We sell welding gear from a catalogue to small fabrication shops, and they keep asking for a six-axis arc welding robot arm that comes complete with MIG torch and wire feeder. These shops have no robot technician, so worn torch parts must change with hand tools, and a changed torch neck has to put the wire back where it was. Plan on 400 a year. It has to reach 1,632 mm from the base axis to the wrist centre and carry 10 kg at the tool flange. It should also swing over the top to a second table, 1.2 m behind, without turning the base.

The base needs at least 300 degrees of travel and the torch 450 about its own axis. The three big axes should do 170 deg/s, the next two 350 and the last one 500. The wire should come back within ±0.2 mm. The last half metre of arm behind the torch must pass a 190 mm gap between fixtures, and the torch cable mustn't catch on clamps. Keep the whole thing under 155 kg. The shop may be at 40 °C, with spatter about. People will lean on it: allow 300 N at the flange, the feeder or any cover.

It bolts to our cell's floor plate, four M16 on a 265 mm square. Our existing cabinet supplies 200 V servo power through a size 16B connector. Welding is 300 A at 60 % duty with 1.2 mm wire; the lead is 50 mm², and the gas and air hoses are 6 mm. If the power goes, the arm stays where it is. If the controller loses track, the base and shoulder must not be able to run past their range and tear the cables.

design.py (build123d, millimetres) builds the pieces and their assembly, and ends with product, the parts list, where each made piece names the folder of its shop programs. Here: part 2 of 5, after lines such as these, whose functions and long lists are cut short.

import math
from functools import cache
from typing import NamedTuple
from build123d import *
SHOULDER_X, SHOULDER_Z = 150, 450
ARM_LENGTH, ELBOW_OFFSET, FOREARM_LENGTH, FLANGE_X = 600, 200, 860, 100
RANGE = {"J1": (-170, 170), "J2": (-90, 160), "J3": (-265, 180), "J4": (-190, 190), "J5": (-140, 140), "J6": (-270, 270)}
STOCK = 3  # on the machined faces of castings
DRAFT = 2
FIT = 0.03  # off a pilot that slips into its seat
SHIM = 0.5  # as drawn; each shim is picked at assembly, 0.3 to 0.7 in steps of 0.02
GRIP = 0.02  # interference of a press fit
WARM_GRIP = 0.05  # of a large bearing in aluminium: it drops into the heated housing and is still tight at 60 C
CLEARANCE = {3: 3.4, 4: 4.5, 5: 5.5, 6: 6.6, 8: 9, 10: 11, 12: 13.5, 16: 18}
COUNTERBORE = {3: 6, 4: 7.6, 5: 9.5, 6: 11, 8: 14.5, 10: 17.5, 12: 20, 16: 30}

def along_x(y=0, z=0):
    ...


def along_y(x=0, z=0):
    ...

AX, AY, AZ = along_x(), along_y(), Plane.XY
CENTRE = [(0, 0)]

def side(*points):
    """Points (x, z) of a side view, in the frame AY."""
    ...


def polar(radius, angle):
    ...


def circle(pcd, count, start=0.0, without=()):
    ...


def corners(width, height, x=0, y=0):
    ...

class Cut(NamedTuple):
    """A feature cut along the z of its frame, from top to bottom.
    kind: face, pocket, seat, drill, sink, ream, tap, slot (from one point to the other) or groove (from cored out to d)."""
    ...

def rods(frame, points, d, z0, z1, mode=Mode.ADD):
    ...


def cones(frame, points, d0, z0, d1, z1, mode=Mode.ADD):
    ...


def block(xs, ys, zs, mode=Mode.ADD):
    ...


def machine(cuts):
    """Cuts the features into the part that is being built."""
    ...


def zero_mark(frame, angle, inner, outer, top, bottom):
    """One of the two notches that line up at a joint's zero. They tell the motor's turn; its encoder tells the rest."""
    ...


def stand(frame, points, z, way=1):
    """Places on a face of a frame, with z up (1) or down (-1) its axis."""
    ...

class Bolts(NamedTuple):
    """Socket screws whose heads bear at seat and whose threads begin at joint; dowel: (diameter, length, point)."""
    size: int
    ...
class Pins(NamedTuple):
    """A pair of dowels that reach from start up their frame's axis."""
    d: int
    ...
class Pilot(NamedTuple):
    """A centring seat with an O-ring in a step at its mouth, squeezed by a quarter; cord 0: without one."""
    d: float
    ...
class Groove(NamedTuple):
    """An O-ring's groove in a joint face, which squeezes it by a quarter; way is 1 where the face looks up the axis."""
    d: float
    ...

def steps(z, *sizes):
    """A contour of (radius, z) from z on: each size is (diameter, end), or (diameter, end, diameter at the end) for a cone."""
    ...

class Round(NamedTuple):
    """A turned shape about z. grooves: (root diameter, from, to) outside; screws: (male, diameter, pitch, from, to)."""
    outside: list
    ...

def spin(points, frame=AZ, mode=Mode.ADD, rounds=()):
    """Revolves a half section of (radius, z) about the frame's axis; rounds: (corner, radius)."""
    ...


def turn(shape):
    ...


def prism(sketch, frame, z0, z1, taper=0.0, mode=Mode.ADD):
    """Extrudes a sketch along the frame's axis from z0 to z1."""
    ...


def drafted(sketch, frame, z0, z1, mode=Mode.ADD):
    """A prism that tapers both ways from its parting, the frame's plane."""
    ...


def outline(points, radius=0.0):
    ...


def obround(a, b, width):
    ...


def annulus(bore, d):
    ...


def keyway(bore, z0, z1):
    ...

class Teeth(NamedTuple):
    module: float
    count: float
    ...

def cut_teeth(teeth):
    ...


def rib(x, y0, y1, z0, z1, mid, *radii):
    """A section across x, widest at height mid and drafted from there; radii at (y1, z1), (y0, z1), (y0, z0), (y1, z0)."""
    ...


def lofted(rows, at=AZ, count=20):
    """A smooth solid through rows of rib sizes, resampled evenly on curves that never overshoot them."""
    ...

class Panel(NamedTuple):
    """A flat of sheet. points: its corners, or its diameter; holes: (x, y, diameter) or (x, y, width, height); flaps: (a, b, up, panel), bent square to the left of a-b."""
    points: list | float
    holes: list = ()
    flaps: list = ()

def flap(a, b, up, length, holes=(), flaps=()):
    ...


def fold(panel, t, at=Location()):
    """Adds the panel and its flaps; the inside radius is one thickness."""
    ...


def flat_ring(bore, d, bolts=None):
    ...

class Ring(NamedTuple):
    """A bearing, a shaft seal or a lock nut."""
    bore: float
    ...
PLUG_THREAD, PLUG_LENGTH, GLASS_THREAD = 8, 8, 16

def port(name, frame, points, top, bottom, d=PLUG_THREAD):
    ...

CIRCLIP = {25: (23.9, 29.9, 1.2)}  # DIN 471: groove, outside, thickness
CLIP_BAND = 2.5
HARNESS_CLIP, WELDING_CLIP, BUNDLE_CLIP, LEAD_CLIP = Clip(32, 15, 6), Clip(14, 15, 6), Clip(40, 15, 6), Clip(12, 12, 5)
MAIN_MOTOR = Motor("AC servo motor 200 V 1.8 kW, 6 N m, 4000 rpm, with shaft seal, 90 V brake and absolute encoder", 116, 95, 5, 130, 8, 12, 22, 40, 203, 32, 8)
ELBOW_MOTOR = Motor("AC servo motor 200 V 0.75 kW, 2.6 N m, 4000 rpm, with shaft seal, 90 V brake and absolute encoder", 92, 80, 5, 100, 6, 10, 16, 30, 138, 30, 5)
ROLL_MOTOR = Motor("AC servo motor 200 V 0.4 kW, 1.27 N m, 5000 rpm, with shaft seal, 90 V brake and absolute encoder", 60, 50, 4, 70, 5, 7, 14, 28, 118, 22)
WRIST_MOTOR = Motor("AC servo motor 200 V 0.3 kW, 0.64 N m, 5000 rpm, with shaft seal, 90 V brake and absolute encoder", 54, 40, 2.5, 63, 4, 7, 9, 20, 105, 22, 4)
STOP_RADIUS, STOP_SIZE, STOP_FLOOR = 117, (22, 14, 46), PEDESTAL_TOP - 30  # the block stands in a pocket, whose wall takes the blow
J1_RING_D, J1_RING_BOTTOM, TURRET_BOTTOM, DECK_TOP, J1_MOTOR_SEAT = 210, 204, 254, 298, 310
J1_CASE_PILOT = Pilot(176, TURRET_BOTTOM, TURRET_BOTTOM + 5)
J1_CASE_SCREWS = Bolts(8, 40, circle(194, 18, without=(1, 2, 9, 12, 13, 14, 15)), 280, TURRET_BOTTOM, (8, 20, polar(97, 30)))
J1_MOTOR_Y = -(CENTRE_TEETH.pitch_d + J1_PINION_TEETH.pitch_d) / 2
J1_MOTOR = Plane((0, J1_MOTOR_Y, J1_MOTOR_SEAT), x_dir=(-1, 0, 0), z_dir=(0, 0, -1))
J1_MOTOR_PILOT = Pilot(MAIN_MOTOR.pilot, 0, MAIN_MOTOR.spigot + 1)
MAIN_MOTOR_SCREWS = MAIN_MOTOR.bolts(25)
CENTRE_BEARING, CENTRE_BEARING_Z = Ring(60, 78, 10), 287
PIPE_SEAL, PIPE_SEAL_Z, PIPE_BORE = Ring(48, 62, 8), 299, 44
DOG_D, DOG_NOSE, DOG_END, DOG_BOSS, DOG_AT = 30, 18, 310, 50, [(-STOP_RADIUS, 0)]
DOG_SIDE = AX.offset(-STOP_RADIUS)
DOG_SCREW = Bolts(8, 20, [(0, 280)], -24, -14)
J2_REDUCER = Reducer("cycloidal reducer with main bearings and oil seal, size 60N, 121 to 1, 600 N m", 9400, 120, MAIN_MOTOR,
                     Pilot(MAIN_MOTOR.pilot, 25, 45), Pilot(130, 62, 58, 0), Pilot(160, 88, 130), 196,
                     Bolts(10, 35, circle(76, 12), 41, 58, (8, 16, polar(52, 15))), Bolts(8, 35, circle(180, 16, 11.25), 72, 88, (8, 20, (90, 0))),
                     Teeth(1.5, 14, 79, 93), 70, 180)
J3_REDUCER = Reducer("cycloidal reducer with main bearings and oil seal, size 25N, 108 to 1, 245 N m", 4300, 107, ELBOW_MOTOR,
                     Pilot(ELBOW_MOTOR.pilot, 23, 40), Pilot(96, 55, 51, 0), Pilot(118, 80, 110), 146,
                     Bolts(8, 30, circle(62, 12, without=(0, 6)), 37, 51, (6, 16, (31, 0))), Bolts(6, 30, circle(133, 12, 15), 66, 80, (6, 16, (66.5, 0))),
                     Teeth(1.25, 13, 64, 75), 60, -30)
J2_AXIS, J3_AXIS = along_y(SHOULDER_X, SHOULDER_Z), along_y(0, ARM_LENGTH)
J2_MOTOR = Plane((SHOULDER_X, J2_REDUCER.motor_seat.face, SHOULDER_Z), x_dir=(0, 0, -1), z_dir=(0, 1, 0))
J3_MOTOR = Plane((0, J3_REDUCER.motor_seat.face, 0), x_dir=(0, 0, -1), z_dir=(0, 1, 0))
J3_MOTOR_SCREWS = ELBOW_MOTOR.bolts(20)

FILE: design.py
def make_input_gear(r):
    """The reducer's sun, in the frame of the motor whose shaft carries it."""
    m = r.motor
    with BuildPart() as gear:
        turn(Round(steps(m.shoulder + 1, (m.shaft + 12, m.reach + 5), (r.sun.root_d - 0.5, r.sun.start), (r.sun.tip_d, r.sun.end), (r.sun.root_d - 0.5, r.nose)),
                   steps(m.shoulder + 1, (m.shaft, m.reach), (CLEARANCE[m.end_thread], r.nose))))
        keyway(m.shaft, m.shoulder, m.reach)
        cut_teeth(r.sun)
    return gear.part


# ---------------------------------------------------------------- turret
DECK_D, DRUM_R, HOOD_R, HOOD_Y, HOOD_GAP, LEG_SLANT, LEG_BACK = 228, 98, 88, -30, 79, 40, 188
MOTOR_PAD, PAD_FACE = 122, -143
LUG_X, LUG_Y = (28, 88), (40, 135)
DECK_ROOM_D = 140
TURRET_CLIP = Bolts(6, 20, side((62, 286)), LUG_Y[1] + 2 * CLIP_BAND, LUG_Y[1])
J1_PORT = port("J1 grease port", AY, side((0, 280)), PAD_FACE, PAD_FACE + 12)
J1_VENT = port("J1 air vent", AZ, [(-30, 54)], DECK_TOP - 2, CENTRE_BEARING_Z)
# The grease of J2 and J3 goes in at the arm's hub, through the reducer, and out on the motor's side.
J2_OUTLET = port("J2 grease outlet", AZ, [(SHOULDER_X - 34, 36)], SHOULDER_Z + 84, SHOULDER_Z + 72)
REAR_LUG, SIDE_BOSS_X, SIDE_BOSS_FACE, TRANSPORT_Z = corners(60, 120, 3 - STOP_RADIUS), -52, 114, 268
EYEBOLTS = [Cut("eyebolt thread", "tap", AZ, [at], 10, top, top - 20) for at, top in (((SHOULDER_X, 46), SHOULDER_Z + DRUM_R + 1), ((-122, -43), DECK_TOP - 3))]
TURRET_FIXTURE_HOLES = Cut("fixture holes", "drill", AZ, [(-122, 43), (44, 118)], 8, TURRET_BOTTOM, DECK_TOP, through=True)
# The harness rises on the J1 axis, arches over and comes down to a clip on the cable guard: 520 lie free between its two clips,
# so the torsion-rated cables (360 degrees a metre) are twisted by 330 at the ends of the range.
CABLE_GUARD_Y, CABLE_GUARD_T = J2_REDUCER.carrier_seat.face, 4
BUNDLE_AT, BUNDLE_Z, ARCH_Z = (-97, CABLE_GUARD_Y - BUNDLE_CLIP.height), 354, 410
BUNDLE_SCREW = Bolts(6, 14, side((BUNDLE_AT[0] + BUNDLE_CLIP.reach, BUNDLE_Z)), CABLE_GUARD_Y - CLIP_BAND, CABLE_GUARD_Y)
CABLE_GUARD_SCREWS = Bolts(6, 16, side((10, 342), (10, 382)), CABLE_GUARD_Y + CABLE_GUARD_T, CABLE_GUARD_Y)
CABLE_GUARD = Panel(side((26, 330), (26, 394), (-12, 394), (-26, 408), (-26, 440), (-96, 440), (-112, 416), (-112, 344), (-40, 344), (-16, 330)),
                    [(*p, CLEARANCE[6]) for p in CABLE_GUARD_SCREWS.points + BUNDLE_SCREW.points])
BUMPER_RADIUS, BUMPER_D, OVERRUN = 140, 40, 2  # the arm's bumper meets a pad squarely, 2 degrees past each end of the range
J2_PADS = [Rot(0, 0, end + s * OVERRUN - 90) * Pos(BUMPER_RADIUS, s * BUMPER_D / 2) for end, s in zip(RANGE["J2"], (-1, 1))]  # in the frame of J2
J2_PAD_Y = (37, 61.5)
TURRET_CUTS = [
    Cut("underside", "face", AZ, [(-8, -5)], (276, 300), TURRET_BOTTOM - STOCK, TURRET_BOTTOM),
    *J1_CASE_PILOT.cuts("J1 reducer", cored=DECK_ROOM_D - 2 * STOCK),
    Cut("gear room", "pocket", AZ, CENTRE, DECK_ROOM_D, J1_CASE_PILOT.floor, CENTRE_BEARING_Z),
    Cut("centre bearing seat", "seat", AZ, CENTRE, CENTRE_BEARING.d + 2 * FIT, CENTRE_BEARING_Z, CENTRE_BEARING_Z + CENTRE_BEARING.width),
    Cut("inner ring relief", "pocket", AZ, CENTRE, 72, CENTRE_BEARING_Z + CENTRE_BEARING.width, PIPE_SEAL_Z - 0.5),
    Cut("J1 motor pad", "pocket", AZ, [(0, J1_MOTOR_Y)], (MOTOR_PAD + 8, MOTOR_PAD + 8, 10), J1_MOTOR_SEAT + STOCK, J1_MOTOR_SEAT),
    Cut("pipe seal seat", "seat", AZ, CENTRE, PIPE_SEAL.d, PIPE_SEAL_Z - 0.5, PIPE_SEAL_Z + PIPE_SEAL.width),
    Cut("pipe hole", "pocket", AZ, CENTRE, PIPE_SEAL.bore + 2, PIPE_SEAL_Z + PIPE_SEAL.width, J1_MOTOR_SEAT + STOCK + 1),
    *J1_MOTOR_PILOT.cuts("J1 motor", J1_MOTOR),
    Cut("pinion room", "pocket", J1_MOTOR, CENTRE, 48, J1_MOTOR_PILOT.floor, 51.5),
    *MAIN_MOTOR_SCREWS.tapped(J1_MOTOR), *J1_CASE_SCREWS.clear(),
    Cut("M8 head seats", "pocket", AZ, J1_CASE_SCREWS.points, COUNTERBORE[8], DECK_TOP + 1, J1_CASE_SCREWS.seat),
    Cut("stop dog face", "pocket", AZ, DOG_AT, DOG_BOSS + 2, DOG_END + STOCK, DOG_END), Cut("stop dog seat", "seat", AZ, DOG_AT, DOG_D, DOG_END, TURRET_BOTTOM - 0.5),
    *DOG_SCREW._replace(joint=-12).clear(DOG_SIDE, 4), TURRET_FIXTURE_HOLES,
    Cut("plug recess", "sink", AZ, J1_VENT.points, 16, J1_VENT.top + 3, J1_VENT.top), J1_VENT,
    Cut("plug recess", "sink", AZ, J2_OUTLET.points, 14, J2_OUTLET.top + 10, J2_OUTLET.top), Cut("J2 grease way", "drill", AZ, J2_OUTLET.points, 7, J2_OUTLET.top, SHOULDER_Z + 28, through=True), J2_OUTLET,
    Cut("transport boss", "pocket", AY, side((SIDE_BOSS_X, TRANSPORT_Z)), 46, SIDE_BOSS_FACE + STOCK, SIDE_BOSS_FACE),
    Cut("transport thread", "tap", AY, side((SIDE_BOSS_X, TRANSPORT_Z)), 10, SIDE_BOSS_FACE, SIDE_BOSS_FACE - 16),
    Cut("guard land", "pocket", AY, side((10, 366)), (56, 80, 10), CABLE_GUARD_Y + STOCK + 1, CABLE_GUARD_Y), *CABLE_GUARD_SCREWS.tapped(AY),
    Cut("clip face", "face", AY, side((sum(LUG_X) / 2, 275)), (64, 48), LUG_Y[1] + STOCK, LUG_Y[1]), *TURRET_CLIP.tapped(AY),
    *(cut for eye in EYEBOLTS for cut in (Cut("eyebolt seat", "sink", AZ, eye.points, 28, eye.top + 5, eye.top), eye)),
    Cut("J2 reducer face", "face", J2_AXIS, CENTRE, 2 * DRUM_R + 4, J2_REDUCER.carrier_seat.face + STOCK, J2_REDUCER.carrier_seat.face),
    Cut("J2 motor pad", "pocket", J2_MOTOR, CENTRE, (MAIN_MOTOR.size, MAIN_MOTOR.size, 11), -STOCK, 0),
    *J2_REDUCER.wall_cuts(J2_AXIS), *MAIN_MOTOR_SCREWS.tapped(J2_MOTOR),
    zero_mark(J2_AXIS, J2_REDUCER.mark, DRUM_R - 2, DRUM_R + 4, J2_REDUCER.carrier_seat.face, J2_REDUCER.carrier_seat.face - 4),
    Cut("transport pad", "face", AY, side((0, 282)), (MOTOR_PAD, 64), PAD_FACE - STOCK - 1, PAD_FACE),
    Cut("transport threads", "tap", AY, side((-36, TRANSPORT_Z), (36, TRANSPORT_Z)), 10, PAD_FACE, PAD_FACE + 16),
    Cut("J1 grease way", "drill", AY, J1_PORT.points, 7, PAD_FACE, J1_MOTOR_Y - 20, through=True), J1_PORT]


def leg_outline(radius):
    """The shoulder's drum on its slanted leg, in the frame of J2."""
    drop = SHOULDER_Z - TURRET_BOTTOM + STOCK
    toe = (radius - drop * math.sin(math.radians(LEG_SLANT))) / math.cos(math.radians(LEG_SLANT))
    heel = (radius - drop * math.sin(math.radians(LEG_BACK))) / math.cos(math.radians(LEG_BACK))
    with BuildSketch() as leg:
        with BuildLine():
            ThreePointArc(polar(radius, LEG_SLANT), (0, -radius), polar(radius, LEG_BACK))
            Polyline(polar(radius, LEG_BACK), (heel, drop), (toe, drop), polar(radius, LEG_SLANT))
        make_face()
    return leg.face()


@cache
def turret_skin():
    bottom, face, seat = TURRET_BOTTOM - STOCK, J2_REDUCER.carrier_seat.face, J2_REDUCER.motor_seat.face
    front, ledge, slant = MAIN_MOTOR.size / 2 + 6, SHOULDER_Z - DECK_TOP + 4, math.radians(LEG_SLANT)
    with BuildPart() as shoulder:
        loft([J2_AXIS.offset(HOOD_Y).location * leg_outline(HOOD_R), J2_AXIS.offset(face - 1).location * leg_outline(DRUM_R)], ruled=True)
        relief = [(front, -150), (front, (HOOD_GAP - front * math.cos(slant)) / math.sin(slant)), ((HOOD_GAP - ledge * math.sin(slant)) / math.cos(slant), ledge), (-200, ledge), (-200, -150)]
        fillet(shoulder.faces().sort_by(Axis.Y)[0].edges().sort_by(Axis.Z)[1:], 4)
        prism(outline(relief, 10), J2_AXIS, HOOD_Y - 1, seat + 1, mode=Mode.SUBTRACT)
        prism(outline(corners(MAIN_MOTOR.size - 2, MAIN_MOTOR.size - 2), 12), J2_AXIS, seat - STOCK, seat + 2)
        cones(J2_AXIS, CENTRE, 2 * DRUM_R - 4, face - 2, 2 * DRUM_R - 10, face + STOCK)
    with BuildPart() as lug:
        prism(outline(corners(LUG_X[1] - LUG_X[0], LUG_Y[1] - LUG_Y[0] + 2 * STOCK, sum(LUG_X) / 2, sum(LUG_Y) / 2), 10), AZ, bottom, DECK_TOP - 1, DRAFT)
        fillet(lug.edges().group_by(Axis.Z)[-1], 3)
    with BuildPart() as skin:
        spin([(0, bottom), (DECK_D / 2, bottom), (DECK_D / 2 - 1, bottom + 20), (DECK_D / 2 - 8, DECK_TOP), (0, DECK_TOP)], rounds=[(2, 20), (3, 8)])
        prism(outline(corners(MOTOR_PAD + 3, MOTOR_PAD + 3, 0, J1_MOTOR_Y), 18), AZ, bottom, J1_MOTOR_SEAT + STOCK, DRAFT)
        cones(AZ, CENTRE, 96, DECK_TOP - 1, 80, J1_MOTOR_SEAT)
        prism(outline(REAR_LUG, 12), AZ, bottom, DECK_TOP - 1, DRAFT)
        cones(AZ, DOG_AT, DOG_BOSS, DECK_TOP - 2, DOG_BOSS - 2, DOG_END + STOCK)
        prism(outline(corners(30, 40, SIDE_BOSS_X, SIDE_BOSS_FACE + STOCK - 20), 4), AZ, bottom, TRANSPORT_Z + 14, DRAFT)
        prism(outline(corners(32, 16, 10, CABLE_GUARD_Y + STOCK - 7), 3), AZ, DECK_TOP - 1, 396, DRAFT / 2)  # land of the cable guard
        add(lug.part)
        add(shoulder.part)
        rear = (J2_AXIS.location * J2_PADS[0]).position
        prism(outline(corners(76, J2_PAD_Y[1] - J2_PAD_Y[0], rear.X + 20, sum(J2_PAD_Y) / 2), 4), AZ, DECK_TOP - 1, round(rear.Z), DRAFT / 2)
        prism(J2_PADS[1] * outline(corners(30, 34, -3, 17), 3), J2_AXIS, seat + 6, face - 2)
        prism(outline(corners(14, 13, SHOULDER_X - DRUM_R + 4, J2_PAD_Y[1] - 7.25), 2), AZ, rear.Z - 30, SHOULDER_Z + 12, DRAFT / 2)  # pad of the zero mark
        cones(AZ, EYEBOLTS[0].points, 29, EYEBOLTS[0].top - 12, 25, EYEBOLTS[0].top + STOCK)
    return skin.part


@cache
def turret_room():
    with BuildPart() as room:
        cones(AZ, CENTRE, DECK_ROOM_D - 2 * STOCK + 1, TURRET_BOTTOM - STOCK, DECK_ROOM_D - 2 * STOCK - 1, CENTRE_BEARING_Z - STOCK)
    return room.part


def make_turret():
    with BuildPart() as turret:
        add(turret_skin())
        add(turret_room(), mode=Mode.SUBTRACT)
        machine(TURRET_CUTS)
    return turret.part


# ---------------------------------------------------------------- lower arm
ARM_INSIDE, ARM_PARTING, ARM_WALL = 95, 110, 11
ARM_ROWS = [(-45, 58, 138), (0, 88, 160), (60, 88, 177), (140, 73, 180), (230, 62, 175), (350, 56, 168), (470, 56, 164), (530, 61, 153), (575, 67, 135), (625, 52, 121)]  # along, half width, outer face
ARM_ROOM_ROWS = [(100, 70, 168), (140, 62, 169), (230, 51, 164), (350, 45, 157), (470, 45, 153), (515, 46, 145)]
ARM_FRAME = Plane((0, 0, 0), x_dir=(0, 0, 1), z_dir=(0, 1, 0))
ARM_HOLES, ARM_HOLE_D = side((0, 190), (0, 316), (0, 442)), 28
J2_HUB, J3_HUB = (100, 84, 150), (75, 64, 126)  # radius at the rim and at the crown, outer face
BUMPER_AT, BUMPER_SEAT, BUMPER_LENGTH = side((0, BUMPER_RADIUS)), 70, 30
# The bumper's core is a mild steel tube. It holds the drive's peak; a runaway crushes it at 20 to 30 kN, which takes up 330 J in 14, and it is then replaced.
# Its deep seat, in a post that is tied to the hub, bears 140 MPa at most.
CORE_D, CORE_BORE, CORE_HEAD, CORE_SUNK, CORE_END, POST_D, POST_END = 28, 20, 32, 48, BUMPER_LENGTH - 3, 48, 146
STOP_PAD = ARM_INSIDE - 6
BUMPER_FRAME = Plane(stand(AY, BUMPER_AT, BUMPER_SEAT, -1)[0])
BUMPER_SCREW = Bolts(10, 45, CENTRE, -20, -CORE_SUNK)
BUMPER_CORE = Round(steps(-CORE_SUNK, (CORE_D - FIT, CORE_END - 2), (CORE_HEAD, CORE_END)), steps(-CORE_SUNK, (CLEARANCE[10], CORE_END)), drilled=True)
CORE_CUTS = [Cut("crush zone", "sink", AZ, CENTRE, CORE_BORE, CORE_END, BUMPER_SCREW.seat)]
CABLE_PLATE_SIZE, CABLE_PLATE_T = (72, 60), 3
ARM_PADS = [Plane((0, y, z), x_dir=(1, 0, 0), z_dir=(0, 1, 0)) for y, z in ((181, 185), (168, 440))]
CABLE_PLATE_SCREWS = Bolts(5, 10, corners(54, 44), CABLE_PLATE_T, 0)
ARM_CLIP = Bolts(6, 20, [(-HARNESS_CLIP.reach, 0)], CABLE_PLATE_T + 2 * CLIP_BAND, 0)
CABLE_PLATE = Panel(corners(*CABLE_PLATE_SIZE), [*((*p, CLEARANCE[5]) for p in CABLE_PLATE_SCREWS.points), (*ARM_CLIP.points[0], CLEARANCE[6])])
ARM_PORTS = [port("J2 grease ports", AY, [(-36, 0), (36, 0)], J2_HUB[2] - 4, J2_REDUCER.case_seat.floor), port("J3 grease ports", J3_AXIS, [(-24, 0), (24, 0)], J3_HUB[2] - 3, J3_REDUCER.case_seat.floor)]
ARM_THREADS = Cut("equipment threads", "tap", AY, side((-22, 250), (22, 250)), 6, 172, 162, through=True)
ARM_FIXTURE_HOLES = [Cut("fixture hole", "drill", pad, CENTRE, 8, STOCK, -20, through=True) for pad in ARM_PADS]
ARM_CUTS = [
    *(cut for r, frame, hub in ((J2_REDUCER, AY, J2_HUB), (J3_REDUCER, J3_AXIS, J3_HUB)) for cut in (
        Cut("hub face", "face", frame, CENTRE, 2 * hub[0] + 2, r.case_seat.face - STOCK, r.case_seat.face, r.case_seat.d - 3 * STOCK), *r.case_seat.cuts("reducer", frame), *r.case_screws.tapped(frame))),
    Cut("bumper face", "face", BUMPER_FRAME, CENTRE, BUMPER_D + 8, STOCK, 0), Cut("bumper seat", "seat", BUMPER_FRAME, CENTRE, CORE_D, 0, -CORE_SUNK),
    *BUMPER_SCREW.tapped(BUMPER_FRAME),
    Cut("thread for a second stop", "tap", AY, side(polar(BUMPER_RADIUS, 73)), 8, STOP_PAD, ARM_INSIDE + ARM_WALL + 0.5, through=True),
    Cut("equipment seats", "sink", AY, ARM_THREADS.points, 12, ARM_THREADS.top + 4, ARM_THREADS.top), ARM_THREADS,
    *(cut for pad in ARM_PADS for cut in (Cut("cable pad", "face", pad, CENTRE, (80, 68), STOCK, 0), *CABLE_PLATE_SCREWS.tapped(pad, 16), *ARM_CLIP.tapped(pad, 16))),
    *(cut for p in ARM_PORTS for cut in (Cut("plug recess", "sink", p.frame, p.points, 24, p.top + 10, p.top), p))]


def hub_recess():
    with BuildPart() as recess:
        prism(outline(side((56, -110), (56, 20), (42, 106), (-42, 106), (-56, 20), (-56, -110)), 12), AY, J2_HUB[2] - 1, 190, -3 * DRAFT)
    return recess.part


def kidney(radius, middle, span, width):
    with BuildSketch() as pad:
        with BuildLine():
            bow = CenterArc((0, 0), radius, middle - span / 2, span)
        SlotArc(bow, width)
    return pad.sketch


@cache
def arm_skin():
    with BuildPart() as skin:
        add(lofted([(s, -half, half, ARM_INSIDE, out, ARM_PARTING, *[min(20, (out - ARM_PARTING) * 0.7)] * 2, 11, 11) for s, half, out in ARM_ROWS], ARM_FRAME))
        for frame, (rim, crown, out), r in ((AY, J2_HUB, J2_REDUCER), (J3_AXIS, J3_HUB, J3_REDUCER)):
            face = r.case_seat.face - STOCK
            spin([(0, face), (rim - 1, face), (rim, ARM_PARTING), (crown, out), (0, out)], frame, rounds=[(3, 12)])
        add(hub_recess(), mode=Mode.SUBTRACT)
        cones(AY, BUMPER_AT, BUMPER_D + 16, ARM_INSIDE + 2, BUMPER_D + 4, BUMPER_SEAT - STOCK)
        prism(kidney(BUMPER_RADIUS, -90, 34, 32), AY, ARM_INSIDE + 2, STOP_PAD, 5 * DRAFT)
        prism(kidney(92, 90, 40, 22), J3_AXIS, ARM_INSIDE + 2, ARM_INSIDE - 12, 5 * DRAFT)
        for pad in ARM_PADS:
            prism(outline(corners(76, 64), 8), pad, -9, STOCK, 3 * DRAFT)
    return skin.part


def hub_room(frame, r):
    with BuildPart() as room:
        spin([(0, r.case_seat.face - STOCK), (r.case_seat.d / 2 - STOCK, r.case_seat.face - STOCK), (r.case_seat.d / 2 - STOCK - 1, r.case_seat.floor - STOCK), (0, r.case_seat.floor - STOCK)], frame, rounds=[(2, 4)])
    return room.part


def arm_prints():
    with BuildPart() as prints:
        cones(AY, ARM_HOLES, ARM_HOLE_D + 1, ARM_INSIDE + ARM_WALL + 2, ARM_HOLE_D - 2, ARM_INSIDE - 25)
    return prints.part


@cache
def arm_room():
    with BuildPart() as room:
        add(lofted([(s, -half, half, ARM_INSIDE + ARM_WALL, out, ARM_PARTING + 8, 10, 10, 6, 6) for s, half, out in ARM_ROOM_ROWS], ARM_FRAME, 12))
        add(arm_prints())
        prism(obround(*side((0, ARM_ROOM_ROWS[0][0] - 10)), *BUMPER_AT, POST_D), AY, ARM_INSIDE + ARM_WALL - 2, POST_END, DRAFT, Mode.SUBTRACT)
    return room.part


def make_lower_arm():
    with BuildPart() as arm:
        add(arm_skin())
        add([arm_room(), hub_room(AY, J2_REDUCER), hub_room(J3_AXIS, J3_REDUCER)], mode=Mode.SUBTRACT)
        machine(ARM_CUTS + ARM_FIXTURE_HOLES)
    return arm.part


def make_cable_plate():
    with BuildPart() as plate:
        fold(CABLE_PLATE, CABLE_PLATE_T)
    return plate.part


def make_bumper():
    with BuildPart() as bumper:
        spin([(BUMPER_D / 2, 0), (BUMPER_D / 2, BUMPER_LENGTH), *steps(0, (CORE_D - FIT, CORE_END - 2), (CORE_HEAD, BUMPER_LENGTH))[::-1]], rounds=[(1, 3)])
    return bumper.part


def make_bumper_core():
    with BuildPart() as core:
        turn(BUMPER_CORE)
        machine(CORE_CUTS)
    return core.part


# ---------------------------------------------------------------- elbow casing and J4: upright motor, hypoid pair, hollow spindle
J4_AXIS = along_x(0, ELBOW_OFFSET)
CASING_REAR, CASING_KNEE, CASING_FRONT, CASING_FLATS, CASING_NOSE = 70, 146, 185, 150, 116
NECK_FRONT, NECK_SIDE, NECK_BOTTOM, WALL_REAR, WALL_BOTTOM = 148, 66, 88, -54, -57
J4_RATIO, J4_RING_D, J4_RING_FACE, J4_PINION_D, J4_HYPOID_OFFSET = 60, 120, 122, 17.4, 32
J4_MOTOR = Plane((J4_RING_FACE - 9, -J4_HYPOID_OFFSET, NECK_BOTTOM), x_dir=(0, 1, 0), z_dir=(0, 0, 1))
J4_MOTOR_PILOT, J4_MOTOR_SCREWS = Pilot(ROLL_MOTOR.pilot, 0, ROLL_MOTOR.spigot + 1, 1.5), ROLL_MOTOR.bolts(16)
J4_PINION_BEARING, J4_PINION_SEATS = Ring(25, 37, 7), (10, 39)  # an opposed pair, which keeps the thrust off the motor
J4_PINION_BORE_END = ROLL_MOTOR.reach + 1.5  # the motor's shaft slides on its key and never bottoms
J4_PINION_FLOOR = J4_PINION_SEATS[1] + J4_PINION_BEARING.width
# The spindle's bearings stand back to back, 116 between their load centres; the lock nut sets their preload.
J4_FRONT_BEARING, J4_FRONT_X, J4_FRONT_SEAL = Ring(80, 100, 10), 162, Ring(85, 105, 10)
J4_REAR_BEARING, J4_REAR_X, J4_REAR_SEAL, J4_NUT = Ring(60, 85, 13), 84, Ring(56, 90, 8), Ring(60, 80, 11)
J4_SEAL_FLOOR = CASING_FRONT - J4_FRONT_SEAL.width - 0.5
J4_COVER_PILOT = Pilot(124, CASING_REAR, CASING_REAR + 8)
J4_COVER_SCREWS = Bolts(5, 16, circle(139, 8, 22.5), CASING_REAR - 7, CASING_REAR)
FOREARM_ROOT, J4_SPINDLE_END, J4_BORE, J4_RING_BORE = 187, 192, 52, 61
ROOT_PILOT, ROOT_GROOVE = Pilot(58, FOREARM_ROOT, FOREARM_ROOT + 14, 1.5), Groove(78, FOREARM_ROOT, -1, 1.5)  # metal on metal, an O-ring on each side of the screws
ROOT_SCREWS = Bolts(5, 65, circle(70, 10, 18), 134, FOREARM_ROOT, (5, 16, (35, 0)))
J4_RING_SCREWS = ROOT_SCREWS._replace(joint=142, dowel=(5, 12, (-35, 0)))
GUARD_T = 3
GUARD_FRONT_SCREWS = Bolts(5, 12, [(41, 50), (41, 72)], NECK_FRONT + GUARD_T, NECK_FRONT)
GUARD_SIDE_SCREW = Bolts(6, 12, side((124, 107)), -NECK_SIDE - GUARD_T, -NECK_SIDE)
SHELF_Z, SHELF_T, SHELF_FRONT = 73, 8, 36
SHELF_SCREWS = Bolts(8, 25, [(-40, 40), (22, 40)], SHELF_Z + SHELF_T, SHELF_Z)
J3_OUTLET = port("J3 grease outlet", AZ, [(10, 32.5)], WALL_BOTTOM + STOCK, -36)
ELBOW_CLIP = Bolts(6, 20, side((130, 40)), J3_REDUCER.carrier_seat.face + 2 * CLIP_BAND, J3_REDUCER.carrier_seat.face)
J4_GLASS = port("sight glass thread", AY, side((130, ELBOW_OFFSET + 18)), -CASING_FLATS / 2 - 1, -56, GLASS_THREAD)
J4_PORT = port("oil port", AZ, [(120, 0)], ELBOW_OFFSET + CASING_FLATS / 2 - 3, ELBOW_OFFSET + 59)
J4_DRAIN = port("oil drain", AX, [(34, NECK_BOTTOM + 17)], CASING_REAR + 6, CASING_REAR + 15)
TOP_PAD_X, TOP_PAD_Z = 92, ELBOW_OFFSET + CASING_FLATS / 2 + 4

ELBOW_CUTS = [
    Cut("drain plug recess", "sink", AX, J4_DRAIN.points, 16, J4_DRAIN.top - 4, J4_DRAIN.top), J4_DRAIN,
    Cut("reducer face", "face", AY, side((47, 13)), (210, 140), J3_REDUCER.carrier_seat.face + STOCK, J3_REDUCER.carrier_seat.face),
    Cut("J3 motor pad", "pocket", J3_MOTOR, CENTRE, (ELBOW_MOTOR.size + 6, ELBOW_MOTOR.size + 6, 10), -STOCK, 0),
    *J3_REDUCER.wall_cuts(AY), *J3_MOTOR_SCREWS.tapped(J3_MOTOR), *ELBOW_CLIP.tapped(AY),
    Cut("cover face", "face", J4_AXIS, CENTRE, 166, CASING_REAR - STOCK, CASING_REAR, 116),
    *J4_COVER_PILOT.cuts("cover", J4_AXIS, 116), *J4_COVER_SCREWS.tapped(J4_AXIS),
    Cut("nose", "face", J4_AXIS, CENTRE, 130, CASING_FRONT + STOCK, CASING_FRONT),
    Cut("front seal seat", "seat", J4_AXIS, CENTRE, J4_FRONT_SEAL.d, CASING_FRONT, J4_SEAL_FLOOR, 86),
    Cut("front bearing seat", "seat", J4_AXIS, CENTRE, J4_FRONT_BEARING.d - WARM_GRIP, J4_SEAL_FLOOR, J4_FRONT_X - SHIM, 86),
    Cut("shoulder bore", "pocket", J4_AXIS, CENTRE, 93, J4_FRONT_X - SHIM, CASING_KNEE - 0.5, 86),
    zero_mark(J4_AXIS, 90, 56, 61, CASING_FRONT, CASING_FRONT - 3), zero_mark(AY, J3_REDUCER.mark, 72, 80, J3_REDUCER.carrier_seat.face, J3_REDUCER.carrier_seat.face - 1),
    Cut("equipment threads", "tap", AZ, [(TOP_PAD_X, 14), (TOP_PAD_X, -14)], 6, TOP_PAD_Z, TOP_PAD_Z - 9),
    Cut("J4 motor pad", "pocket", J4_MOTOR, CENTRE, (ROLL_MOTOR.size + 8, ROLL_MOTOR.size + 8, 10), -STOCK, 0),
    *J4_MOTOR_PILOT.cuts("J4 motor", J4_MOTOR), *J4_MOTOR_SCREWS.tapped(J4_MOTOR),
    Cut("pinion bearing seat", "seat", J4_MOTOR, CENTRE, J4_PINION_BEARING.d, J4_MOTOR_PILOT.floor, J4_PINION_FLOOR),
    Cut("pinion way", "pocket", J4_MOTOR, CENTRE, 32, J4_PINION_FLOOR, 74),
    Cut("guard land", "pocket", AX, [(41, 54)], (54, 60, 10), NECK_FRONT + STOCK, NECK_FRONT), *GUARD_FRONT_SCREWS.tapped(AX), *GUARD_SIDE_SCREW.tapped(AY),
    Cut("shelf seat", "slot", AY, side((WALL_REAR - 8, SHELF_Z + 9), (SHELF_FRONT + 2, SHELF_Z + 9)), 18, J3_REDUCER.carrier_seat.face, J3_REDUCER.motor_seat.face), *SHELF_SCREWS.tapped(),
    Cut("equipment threads", "tap", AY, side((-27, 62), (9, 62)), 6, J3_REDUCER.motor_seat.face + 1, J3_REDUCER.motor_seat.face + 10),
    Cut("plug recess", "sink", AZ, J3_OUTLET.points, 20, WALL_BOTTOM, J3_OUTLET.top), J3_OUTLET,
    Cut("sight glass seat", "sink", AY, J4_GLASS.points, 32, J4_GLASS.top - STOCK, J4_GLASS.top), J4_GLASS,
    Cut("plug recess", "sink", AZ, J4_PORT.points, 16, J4_PORT.top + 4, J4_PORT.top), J4_PORT,
    *(Cut("equipment threads", "tap", AY, side((92, ELBOW_OFFSET - 22), (92, ELBOW_OFFSET + 22)), 6, s * (CASING_FLATS / 2 + 3), s * (CASING_FLATS / 2 - 6)) for s in (1, -1))]


ELBOW_OUTLINE = side((WALL_REAR, WALL_BOTTOM), (50, WALL_BOTTOM), (NECK_FRONT + STOCK, 28), (NECK_FRONT + STOCK, ELBOW_OFFSET - 20), (CASING_REAR + 3, ELBOW_OFFSET - 20),
                     (CASING_REAR + 3, SHELF_Z + STOCK), (WALL_REAR, SHELF_Z + STOCK))


def casing_section(x, flats, radius):
    """An octagon with a slight ridge at the parting, above and below."""
    a = flats / 2
    b, ridge = a * math.tan(math.radians(22.5)), a + 0.7
    half = [(a, -b), (a, b), (b, a), (0, ridge), (-b, a)]
    with BuildSketch(mode=Mode.PRIVATE) as section:
        add(outline(half + [(-y, -z) for y, z in half]))
        fillet(section.vertices().filter_by(lambda corner: abs(corner.X) > 1), radius)
    return J4_AXIS.offset(x).location * section.face()


@cache
def elbow_block():
    with BuildPart() as body:
        drafted(outline(ELBOW_OUTLINE, 12), AY, -NECK_SIDE, NECK_SIDE)
        ends = body.edges().group_by(Axis.Y)
        fillet(ends[0] + ends[-1], 7)
    return body.part


@cache
def elbow_skin():
    inner, outer, flat = J3_REDUCER.motor_seat.face + 1, J3_REDUCER.carrier_seat.face + STOCK, CASING_FLATS / 2
    with BuildPart() as skin:
        add(elbow_block())
        for face, start in ((inner, -90), (inner + 4, 60)):  # the wall steps back before the J4 motor's plugs
            prism(outline([(face, NECK_BOTTOM + 1), (-90, NECK_BOTTOM + 1), (-90, -90), (face, -90)], 6), AX, start, CASING_FRONT, mode=Mode.SUBTRACT)
        prism(outline([(outer, NECK_BOTTOM - 2), (outer, -90), (90, -90), (90, NECK_BOTTOM + 30)], 6), AX, -90, CASING_FRONT, mode=Mode.SUBTRACT)
        loft([casing_section(*row) for row in ((CASING_REAR - STOCK, CASING_FLATS, 24), (CASING_KNEE, CASING_FLATS, 24), (CASING_FRONT + STOCK, CASING_NOSE, 40))], ruled=True)
        prism(outline(corners(ELBOW_MOTOR.size + 2, ELBOW_MOTOR.size + 2), 10), J3_MOTOR, -STOCK, 2)
        prism(outline(corners(ROLL_MOTOR.size + 2, ROLL_MOTOR.size + 2), 8), J4_MOTOR, -STOCK, 2)
        cones(AY, J4_GLASS.points, 32, 6 - flat, 28, J4_GLASS.top - 2)
        drafted(outline(corners(28, 16, *side((TOP_PAD_X, TOP_PAD_Z - 8))[0]), 3), AY, -24, 24)
        for s in (1, -1):
            prism(outline(corners(20, 60, *side((92, ELBOW_OFFSET))[0]), 5), AY, s * (flat - 5), s * (flat + 3), 3 * DRAFT)
    return skin.part


@cache
def elbow_room():
    with BuildPart() as room:
        spin([(0, CASING_REAR - STOCK), (58, CASING_REAR - STOCK), (58, J4_COVER_PILOT.floor - 1), (63, J4_COVER_PILOT.floor - 1), (63, CASING_KNEE),
              (43, CASING_KNEE), (43, CASING_FRONT + STOCK), (0, CASING_FRONT + STOCK)], J4_AXIS, rounds=[(4, 3)])
        prism(outline(corners(54, 52, 112, 30), 10), AZ, NECK_BOTTOM + 12, ELBOW_OFFSET - 10)
    return room.part


def make_elbow_casing():
    with BuildPart() as casing:
        add(elbow_skin())
        add(elbow_room(), mode=Mode.SUBTRACT)
        machine(ELBOW_CUTS)
    return casing.part


J4_REAR_END = J4_REAR_X + J4_REAR_BEARING.width
J4_COVER = Round(steps(J4_COVER_SCREWS.seat, (CASING_FLATS, CASING_REAR), (J4_COVER_PILOT.d - FIT, CASING_REAR + 5), (104, J4_REAR_END + 4)),
                 steps(J4_COVER_SCREWS.seat, (J4_REAR_SEAL.d, J4_COVER_SCREWS.seat + J4_REAR_SEAL.width + 0.5), (J4_REAR_BEARING.d + 2, J4_REAR_X),
                       (J4_REAR_BEARING.d - WARM_GRIP, J4_REAR_END), (78, J4_REAR_END + 4)))
J4_THREAD, J4_JOURNAL = (J4_REAR_X - J4_NUT.width - 1, J4_REAR_X - 2), J4_FRONT_BEARING.journal + GRIP
J4_SPINDLE = Round(steps(61, (J4_REAR_SEAL.bore, J4_THREAD[0]), (J4_NUT.bore, J4_REAR_X + 1), (J4_REAR_BEARING.journal, J4_RING_SCREWS.seat + 1), (J4_RING_BORE - FIT, J4_RING_SCREWS.joint),
                         (J4_JOURNAL, J4_FRONT_X + J4_FRONT_BEARING.width), (J4_FRONT_SEAL.bore, FOREARM_ROOT), (ROOT_PILOT.d - FIT, J4_SPINDLE_END)),
                   steps(61, (J4_BORE, J4_SPINDLE_END)), edge=0.7, grooves=[(J4_NUT.bore - 2.6, J4_THREAD[1], J4_REAR_X + 1)], screws=[(True, J4_NUT.bore, 2, *J4_THREAD)])
J4_SPINDLE_CUTS = ROOT_SCREWS._replace(seat=J4_RING_SCREWS.joint).clear() + J4_RING_SCREWS.pin_hole(AZ, 1)
J4_MESH_SHIM = flat_ring(93, J4_FRONT_BEARING.d - 0.4)


def make_j4_cover():
    with BuildPart() as cover:
        turn(J4_COVER)
        machine(J4_COVER_SCREWS.clear())
    return cover.part


def make_j4_spindle():
    with BuildPart() as spindle:
        turn(J4_SPINDLE)
        machine(J4_SPINDLE_CUTS)
    return spindle.part


def face_teeth(d0, d1, z, count):
    """The slanted teeth of a bought hypoid ring, drawn behind its pitch face"""
    with Locations((0, 0, z)), PolarLocations((d0 + d1) / 4, count):
        Box(0.9 * (d1 - d0), d0 / count, 3, rotation=(0, 0, 30), mode=Mode.SUBTRACT)


def pinion_head(d, start, end):
    """The threads of a bought hypoid pinion as plain ribs inside its pitch surface"""
    return [p for z in range(start, end, 4) for p in ((d / 2 - 1.6, z), (d / 2, z + 1), (d / 2, z + 2), (d / 2 - 1.6, z + 3))]


def make_j4_ring():
    with BuildPart() as ring:
        turn(Round(steps(J4_RING_FACE, (J4_RING_D, J4_RING_SCREWS.seat + 3), (90, J4_RING_SCREWS.joint)), steps(J4_RING_FACE, (92, J4_RING_SCREWS.seat), (J4_RING_BORE, J4_RING_SCREWS.joint))))
        face_teeth(92, J4_RING_D, J4_RING_FACE, J4_RATIO)
        machine(J4_RING_SCREWS.clear())
    return ring.part


def make_j4_pinion():
    with BuildPart() as pinion:
        groove, _, thick = CIRCLIP[J4_PINION_BEARING.bore]
        turn(Round(steps(ROLL_MOTOR.shoulder + 1, (J4_PINION_BEARING.journal, J4_PINION_FLOOR), (28.5, J4_PINION_FLOOR + 3), (17, 58)) + pinion_head(J4_PINION_D, 59, 83),
                   grooves=[(groove, J4_PINION_SEATS[0] - thick, J4_PINION_SEATS[0] + 0.1)]))  # the preload holds the circlip on the far flank
        rods(AZ, CENTRE, ROLL_MOTOR.shaft, 0, J4_PINION_BORE_END, Mode.SUBTRACT)
        keyway(ROLL_MOTOR.shaft, 0, J4_PINION_BORE_END)
    return pinion.part


J4_SPACER, J4_THRUST_RING = (Round(steps(a, (J4_PINION_BEARING.d - 0.1, b)), steps(a, (33.4, b)), edge=0.2)
                             for a, b in ((J4_PINION_SEATS[0] + J4_PINION_BEARING.width, J4_PINION_SEATS[1]), (ROLL_MOTOR.spigot, J4_PINION_SEATS[0])))  # faced to fit


GUARD_SIDE, GUARD_TOP, GUARD_BOTTOM, GUARD_LENGTH = 96, 82, -32, 106
GUARD_FRAME = Plane((NECK_FRONT + GUARD_T, 0, 0), x_dir=(0, -1, 0), z_dir=(-1, 0, 0))
GUARD_TAB = flap((0, GUARD_SIDE - NECK_SIDE - 2 * GUARD_T), (26, GUARD_SIDE - NECK_SIDE - 2 * GUARD_T), -1, 24, [(13, 16, CLEARANCE[6])])
ELBOW_GUARD = Panel([(GUARD_SIDE, GUARD_BOTTOM), (GUARD_SIDE, GUARD_TOP), (-52, GUARD_TOP), (-52, 40), (-26, 28), (-26, GUARD_BOTTOM)],
                    [(-y, z, CLEARANCE[5]) for y, z in GUARD_FRONT_SCREWS.points],
                    [flap((GUARD_SIDE, GUARD_TOP), (GUARD_SIDE, GUARD_BOTTOM), 1, GUARD_LENGTH, flaps=[flap((0, 8), (0, 34), 1, GUARD_SIDE - NECK_SIDE - 2 * GUARD_T, flaps=[GUARD_TAB])]),
                     flap((GUARD_SIDE - 3, GUARD_BOTTOM), (-26, GUARD_BOTTOM), 1, 56)])


def make_elbow_guard():
    with BuildPart() as guard:
        fold(ELBOW_GUARD, GUARD_T)
    return guard.part


# ---------------------------------------------------------------- wire feeder, behind the elbow
FEEDER_X, FEEDER_Y, FEEDER_Z, FEEDER_WALL = (-196, 10), (-76, 26), (112, 224), 8
GEAR_HEAD = (-98, -8)
FEEDER_SCREWS = Bolts(6, 20, corners(36, 44, *GEAR_HEAD), SHELF_Z, SHELF_Z + SHELF_T)
SHELF = Panel([(-128, -42), (-66, -42), (SHELF_FRONT, 22), (SHELF_FRONT, 54), (-66, 54), (-128, 26)],
              [(*p, CLEARANCE[bolts.size]) for bolts in (FEEDER_SCREWS, SHELF_SCREWS) for p in bolts.points])
HOOD_T = 1.5
HOOD_SCREWS = Bolts(5, 8, [(-170, -40), (-16, -40)], FEEDER_Z[1] + HOOD_T, FEEDER_Z[1])
HOOD_FRAME = along_y().offset(FEEDER_Y[0] - 2 * HOOD_T)
HOOD_CORNERS = side((FEEDER_X[0] + 1, FEEDER_Z[0] - 4), (FEEDER_X[1] - 1, FEEDER_Z[0] - 4), (FEEDER_X[1] - 1, FEEDER_Z[1] - HOOD_T), (FEEDER_X[0] + 1, FEEDER_Z[1] - HOOD_T))
FEEDER_COVER = Panel(HOOD_CORNERS, (), [
    flap(*HOOD_CORNERS[1:3], 1, 56), flap(HOOD_CORNERS[3], HOOD_CORNERS[0], 1, 56),
    flap((HOOD_CORNERS[2][0] - 2, HOOD_CORNERS[2][1]), (HOOD_CORNERS[3][0] + 2, HOOD_CORNERS[3][1]), 1, 56, [(HOOD_CORNERS[2][0] - 2 - x, y - FEEDER_Y[0], CLEARANCE[5]) for x, y in HOOD_SCREWS.points])])
FEED_ROLLS, OUTLET_X = (-120, -50), 36
# A tube on the feeder's outlet carries the torch cable through J4, with a gap of 13 all round for the wrist motors' leads. Its far end runs in a bush in the forearm,
# which has a hole for each lead and lines the feeder up before its screws are tightened.
# A lead's plug goes through the bush's bore, and the lead sideways through a slot into its hole; the tube then shuts the slots.
GUIDE_D, GUIDE_BORE, GUIDE_X, BUSH_X = 26, 20, (FEEDER_X[1], 206), (ROOT_PILOT.floor - 8, ROOT_PILOT.floor)
LEAD_RADIUS, LEAD_ANGLES, LEAD_SLOT = 21, (-54, -18, 18, 54), 6.5
LEAD_HOLES = Cut("lead holes", "drill", AZ, [polar(LEAD_RADIUS, angle) for angle in LEAD_ANGLES], 9, BUSH_X[1], BUSH_X[0], through=True)
LEAD_SLOTS = [Cut("lead slot", "slot", AZ, [polar(r, angle) for r in (GUIDE_BORE / 2, LEAD_RADIUS)], LEAD_SLOT, BUSH_X[1], BUSH_X[0] - 0.5) for angle in LEAD_ANGLES]
GUIDE_BUSH = Round(steps(BUSH_X[0], (ROOT_PILOT.d + 4 * GRIP, BUSH_X[1])), steps(BUSH_X[0], (GUIDE_D + 0.8, BUSH_X[1])), edge=1)
GUIDE_SCREW = Bolts(3, 8, [(0, 23)], GUIDE_D / 2, GUIDE_BORE / 2 - 0.5)
GUIDE_SIDE = Plane(J4_AXIS.location * AX.location)
KNOB_THREADS = Cut("knob threads", "tap", AZ, [(-152, 0), (-14, 0)], 8, FEEDER_Z[1], FEEDER_Z[1] - FEEDER_WALL, through=True)
FEEDER_CUTS = [*FEEDER_SCREWS.tapped(), *HOOD_SCREWS.tapped(through=FEEDER_WALL), KNOB_THREADS, *GUIDE_SCREW._replace(joint=GUIDE_BORE / 2).tapped(GUIDE_SIDE)]
FEEDER_LINES = {"Welding socket": (WELDING_CLIP.d, 22, (-142, -58)), "Feeder socket": (6, 18, (-146, -22)), "Signal socket": (5, 14, (-178, -6)),
                "Gas fitting": (6, 12, (-182, -62)), "Air fitting": (6, 12, (-168, -38))}  # line, its socket under the feeder, and where


def make_feeder_shelf():
    with BuildPart() as shelf:
        fold(SHELF, SHELF_T)
    return shelf.part


def make_feeder_cover():
    with BuildPart() as cover:
        fold(FEEDER_COVER, HOOD_T)
    return cover.part


def make_wire_feeder():
    w = FEEDER_WALL
    with BuildPart() as feeder:
        block(FEEDER_X, FEEDER_Y, FEEDER_Z)
        block((FEEDER_X[0] + w, FEEDER_X[1] - w), (FEEDER_Y[0], 8), (FEEDER_Z[0] + w, FEEDER_Z[1] - w), Mode.SUBTRACT)
        prism(outline(corners(58, 64, *GEAR_HEAD), 6), AZ, FEEDER_SCREWS.joint, FEEDER_Z[0])  # gear head
        rods(along_x(-14, FEEDER_Z[0] - 6), CENTRE, 48, -72, FEEDER_X[1] - 2)  # motor
        for rise in (-20, 8):  # drive and pressure rolls
            rods(AY, side(*((x, ELBOW_OFFSET + rise) for x in FEED_ROLLS)), 2 * abs(rise) - 1, -6, 9)
        rods(J4_AXIS, CENTRE, GUIDE_BORE - 0.4, FEEDER_X[1], OUTLET_X)
        rods(J4_AXIS, CENTRE, 14, FEEDER_X[0] - 14, FEEDER_X[0] + 40)
        rods(J4_AXIS, CENTRE, 3, FEEDER_X[0] - 14, OUTLET_X, Mode.SUBTRACT)
        for _, d, at in FEEDER_LINES.values():
            rods(AZ, [at], d, FEEDER_Z[0] - 26, FEEDER_Z[0])
        machine(FEEDER_CUTS)
    return feeder.part


def make_conduit_guide():
    with BuildPart() as guide:
        prism(annulus(GUIDE_BORE, GUIDE_D), AZ, *GUIDE_X)
        machine(GUIDE_SCREW.clear(AX))
    return guide.part


def make_guide_bush():
    with BuildPart() as bush:
        turn(GUIDE_BUSH)
        machine([LEAD_HOLES, *LEAD_SLOTS])
    return bush.part


def make_pressure_knob():
    with BuildPart() as knob:
        turn(Round(steps(-8, (KNOB_THREADS.d, 0), (12, 10), (22, 40)), edge=1))
        rods(AZ, circle(24, 10), 4, 12, 40, Mode.SUBTRACT)
    return knob.part


# ---------------------------------------------------------------- forearm and the two wrist drives under its cover
FOREARM_HALF, TUNNEL_END, TUNNEL_SIDE, COVER_SEAM, WRIST_JOINT, BULKHEAD, FOREARM_OUT = 45, 668, 21, 62, 748, 736, 113
FOREARM_ROWS = [(FOREARM_ROOT - STOCK, 53, 53, 53, 50, 50), (200, 52, 52, 52, 49, 49), (300, 40, 40, 40, 37, 37), (345, 38, 44, 40, 35, 30),
                (400, 37, COVER_SEAM + STOCK, FOREARM_HALF, 38, 4), (440, 37, COVER_SEAM + STOCK, FOREARM_HALF, 38, 3),
                (TUNNEL_END, 38, COVER_SEAM + STOCK, FOREARM_HALF, 30, 3), (BULKHEAD + 4, 38, COVER_SEAM + STOCK, FOREARM_HALF, 30, 3)]  # along, near side, far side, half height, their radii
TUNNEL_ROWS = [(FOREARM_ROOT - 30, 26, 26, 26, 24), (215, 27.5, 27.5, 27.5, 25), (260, 33, 30, 33, 28), (330, 31, 26, 32, 25), (400, 30, TUNNEL_SIDE - 1, 35, 22), (TUNNEL_END + 10, 32, TUNNEL_SIDE - 1, 38, 23)]
BAY_X, BAY_FLOOR, BAY_HALF = (420, BULKHEAD), 27, 40
# The two ring gears face each other. The pinions are staggered between them, so that at a working depth of 2 each clears the other's ring by 1.5.
HYPOID_OFFSET, J5_PINION_Y, J6_PINION_Y = 22, 85.5, 89
PINION_AXES = [(J5_PINION_Y, HYPOID_OFFSET), (J6_PINION_Y, -HYPOID_OFFSET)]
MOTOR_PINION_TEETH, SHAFT_WHEEL_TEETH = Teeth(0.8, 22, 9.5, WRIST_MOTOR.reach + 0.3, 0.04), Teeth(0.8, 33, 10, 19.5, 0.04)
SPUR_RISE = 11
SPUR_RUN = math.sqrt(((MOTOR_PINION_TEETH.pitch_d + SHAFT_WHEEL_TEETH.pitch_d) / 2) ** 2 - SPUR_RISE ** 2)
J5_DRIVE = along_x(J5_PINION_Y - SPUR_RUN, HYPOID_OFFSET - SPUR_RISE).offset(683)
J6_DRIVE = along_x(J6_PINION_Y - SPUR_RUN, SPUR_RISE - HYPOID_OFFSET).offset(532)
DRIVES = {"J5": (J5_DRIVE, 1), "J6": (J6_DRIVE, -1)}  # frame and hand: the two are mirror images
BRACKET_PLATE, BRACKET_SOLE, BRACKET_FOOT, BRACKET_TOP, BRACKET_LENGTH = 9, -36, 7, 35.5, 44
PAD_STOCK = 2  # on the cast pads under the brackets
FOOT_SCREWS = {hand: Bolts(4, 14, [(-3 * hand, 37), (-13 * hand, 37)], BRACKET_SOLE + BRACKET_FOOT, BRACKET_SOLE) for hand in (1, -1)}
FOOT_PINS = {hand: Pins(4, 10, [(-13 * hand, 16), (13 * hand, 37)], BRACKET_SOLE - 5) for hand in (1, -1)}
LEAD_CLIP_AT = (515, 11)
LEAD_SCREW = Bolts(5, 8, side(LEAD_CLIP_AT), BAY_FLOOR + CLIP_BAND, BAY_FLOOR)
WRIST_MOTOR_SCREWS = WRIST_MOTOR.bolts(16)
SHAFT_BEARING, PINION_SEAL, COUPLING_X, COUPLING = Ring(8, 16, 4), Ring(10, 19, 7), 723, Ring(8, 16, 22)
GASKET, END_GASKET, COVER_SCREW_X = 1, 2, (412, 570, 722)
COVER_SCREWS = Bolts(4, 16, side(*((x, s * 39.5) for x in COVER_SCREW_X for s in (1, -1))), COVER_SEAM + 8, COVER_SEAM)
WRIST_INNER_SCREWS = Bolts(5, 20, [(y, s * 36) for y in (28, 38.5) for s in (1, -1)], WRIST_JOINT + 10, WRIST_JOINT, (5, 12, (37, 20)))
WRIST_OUTER_SCREWS = Bolts(5, 20, [(104, 6), (104, -5)], BULKHEAD, WRIST_JOINT, (5, 12, (72, -34)))


def drive_foot(drive):
    return Plane(drive.location * AX.location)


BAY_DRAIN = Cut("drain hole", "drill", AY, side((610, -25)), 7, BAY_FLOOR, -BAY_HALF, through=True)
TIE_THREADS = Cut("threads for cable ties", "tap", AY, side((632, -28), (654, -28)), 4, -37, -24, through=True)
UNDER_PADS_X, UNDER_PADS_Z = (577, 641), -FOREARM_HALF - 3
UNDER_THREADS = Cut("equipment threads", "tap", AZ, [(x, y) for x in UNDER_PADS_X for y in (-10, 10)], 5, UNDER_PADS_Z, UNDER_PADS_Z + 6)
FOREARM_CUTS = [
    Cut("cover face", "pocket", AY, [(BULKHEAD - 180, 0)], (360, 2 * FOREARM_HALF + 24, 10), COVER_SEAM + STOCK + 1, COVER_SEAM), *COVER_SCREWS.tapped(AY),
    *(cut for drive, hand in DRIVES.values() for cut in (
        Cut("bracket pad", "pocket", drive_foot(drive), [(0, BRACKET_LENGTH / 2)], (44, BRACKET_LENGTH + 8, 10), BRACKET_SOLE + STOCK, BRACKET_SOLE),
        *FOOT_SCREWS[hand].tapped(drive_foot(drive), drive.origin.Y + BRACKET_SOLE - TUNNEL_SIDE + 2), FOOT_PINS[hand].holes(BRACKET_SOLE, BRACKET_SOLE - 6, drive_foot(drive)))),
    *LEAD_SCREW.tapped(AY, BAY_FLOOR - TUNNEL_SIDE + 3),
    Cut("root face", "face", AX, CENTRE, 112, FOREARM_ROOT - STOCK, FOREARM_ROOT),
    *ROOT_PILOT.cuts("spindle", AX, 48), ROOT_GROOVE.cut(AX), *ROOT_SCREWS.tapped(AX), zero_mark(AX, 90, 50, 54, FOREARM_ROOT, FOREARM_ROOT + 4),
    Cut("wrist face", "face", AX, [(67, 0)], (100, 100), WRIST_JOINT + STOCK, WRIST_JOINT),
    Cut("shaft holes", "drill", AX, PINION_AXES, 13, WRIST_JOINT, BULKHEAD, through=True),
    Cut("seal seats", "seat", AX, PINION_AXES, PINION_SEAL.d, WRIST_JOINT, WRIST_JOINT - PINION_SEAL.width - 2),
    *WRIST_INNER_SCREWS.tapped(AX), *WRIST_OUTER_SCREWS.clear(AX)]


@cache
def forearm_skin():
    with BuildPart() as skin:
        add(lofted([(x, -near, far, -half, half, 0, r_far, r_near, r_near, r_far) for x, near, far, half, r_near, r_far in FOREARM_ROWS], count=28))
        prism(outline([(TUNNEL_END, TUNNEL_SIDE), (TUNNEL_END - 6, -80), (800, -80), (800, TUNNEL_SIDE)], 8), AZ, -60, 60, mode=Mode.SUBTRACT)
        extrude(Face(rib(BULKHEAD, TUNNEL_SIDE - 1, FOREARM_OUT, -FOREARM_HALF - 1, FOREARM_HALF + 1, 0, 20, 4, 4, 20)), WRIST_JOINT + STOCK - BULKHEAD, dir=(1, 0, 0))
        for x in UNDER_PADS_X:
            prism(outline(corners(18, 38, x), 6), AZ, UNDER_PADS_Z + 8, UNDER_PADS_Z, 3 * DRAFT)
    return skin.part


@cache
def forearm_room():
    with BuildPart() as bay:
        prism(outline(corners(BAY_X[1] - BAY_X[0], 2 * BAY_HALF, sum(BAY_X) / 2, 0), 5), AY, BAY_FLOOR, COVER_SEAM + 2 * STOCK)
        rods(AY, COVER_SCREWS.points, 12, 0, 100, Mode.SUBTRACT)
        for drive in (J5_DRIVE, J6_DRIVE):
            prism(outline(corners(40, BRACKET_LENGTH, 0, BRACKET_LENGTH / 2), 6), drive_foot(drive), BRACKET_SOLE - 10, BRACKET_SOLE + PAD_STOCK, mode=Mode.SUBTRACT)
    with BuildPart() as room:
        add(lofted([(x, -near, far, -half, half, 0, r, r, r, r) for x, near, far, half, r in TUNNEL_ROWS], count=16))
        loft([Face(rib(330, -5, 20, -14, 14, 0, 6, 6, 6, 6)), Face(rib(BAY_X[0] + 8, 0, 55, -20, 32, 0, 6, 6, 6, 6))])
        add(bay.part)
    return room.part


def make_forearm():
    with BuildPart() as forearm:
        add(forearm_skin())
        add(forearm_room(), mode=Mode.SUBTRACT)
        machine([*FOREARM_CUTS, BAY_DRAIN, TIE_THREADS, UNDER_THREADS])
    return forearm.part


COVER_LEVELS = [(COVER_SEAM - 2, 394, 737, FOREARM_HALF, 8), (96, 418, 736.2, 43.8, 8), (107, 428, 735.8, 37, 9), (FOREARM_OUT, 444, 735.5, 25, 10)]  # out, from, to, half height, corner
COVER_ROOM_LEVELS = [(COVER_SEAM - 2, 420, 731, 40.5, 5), (96.5, 424, 730, 39.5, 5), (104.5, 432, 729.5, 34, 5), (FOREARM_OUT - 4, 446, 729, 24, 5)]
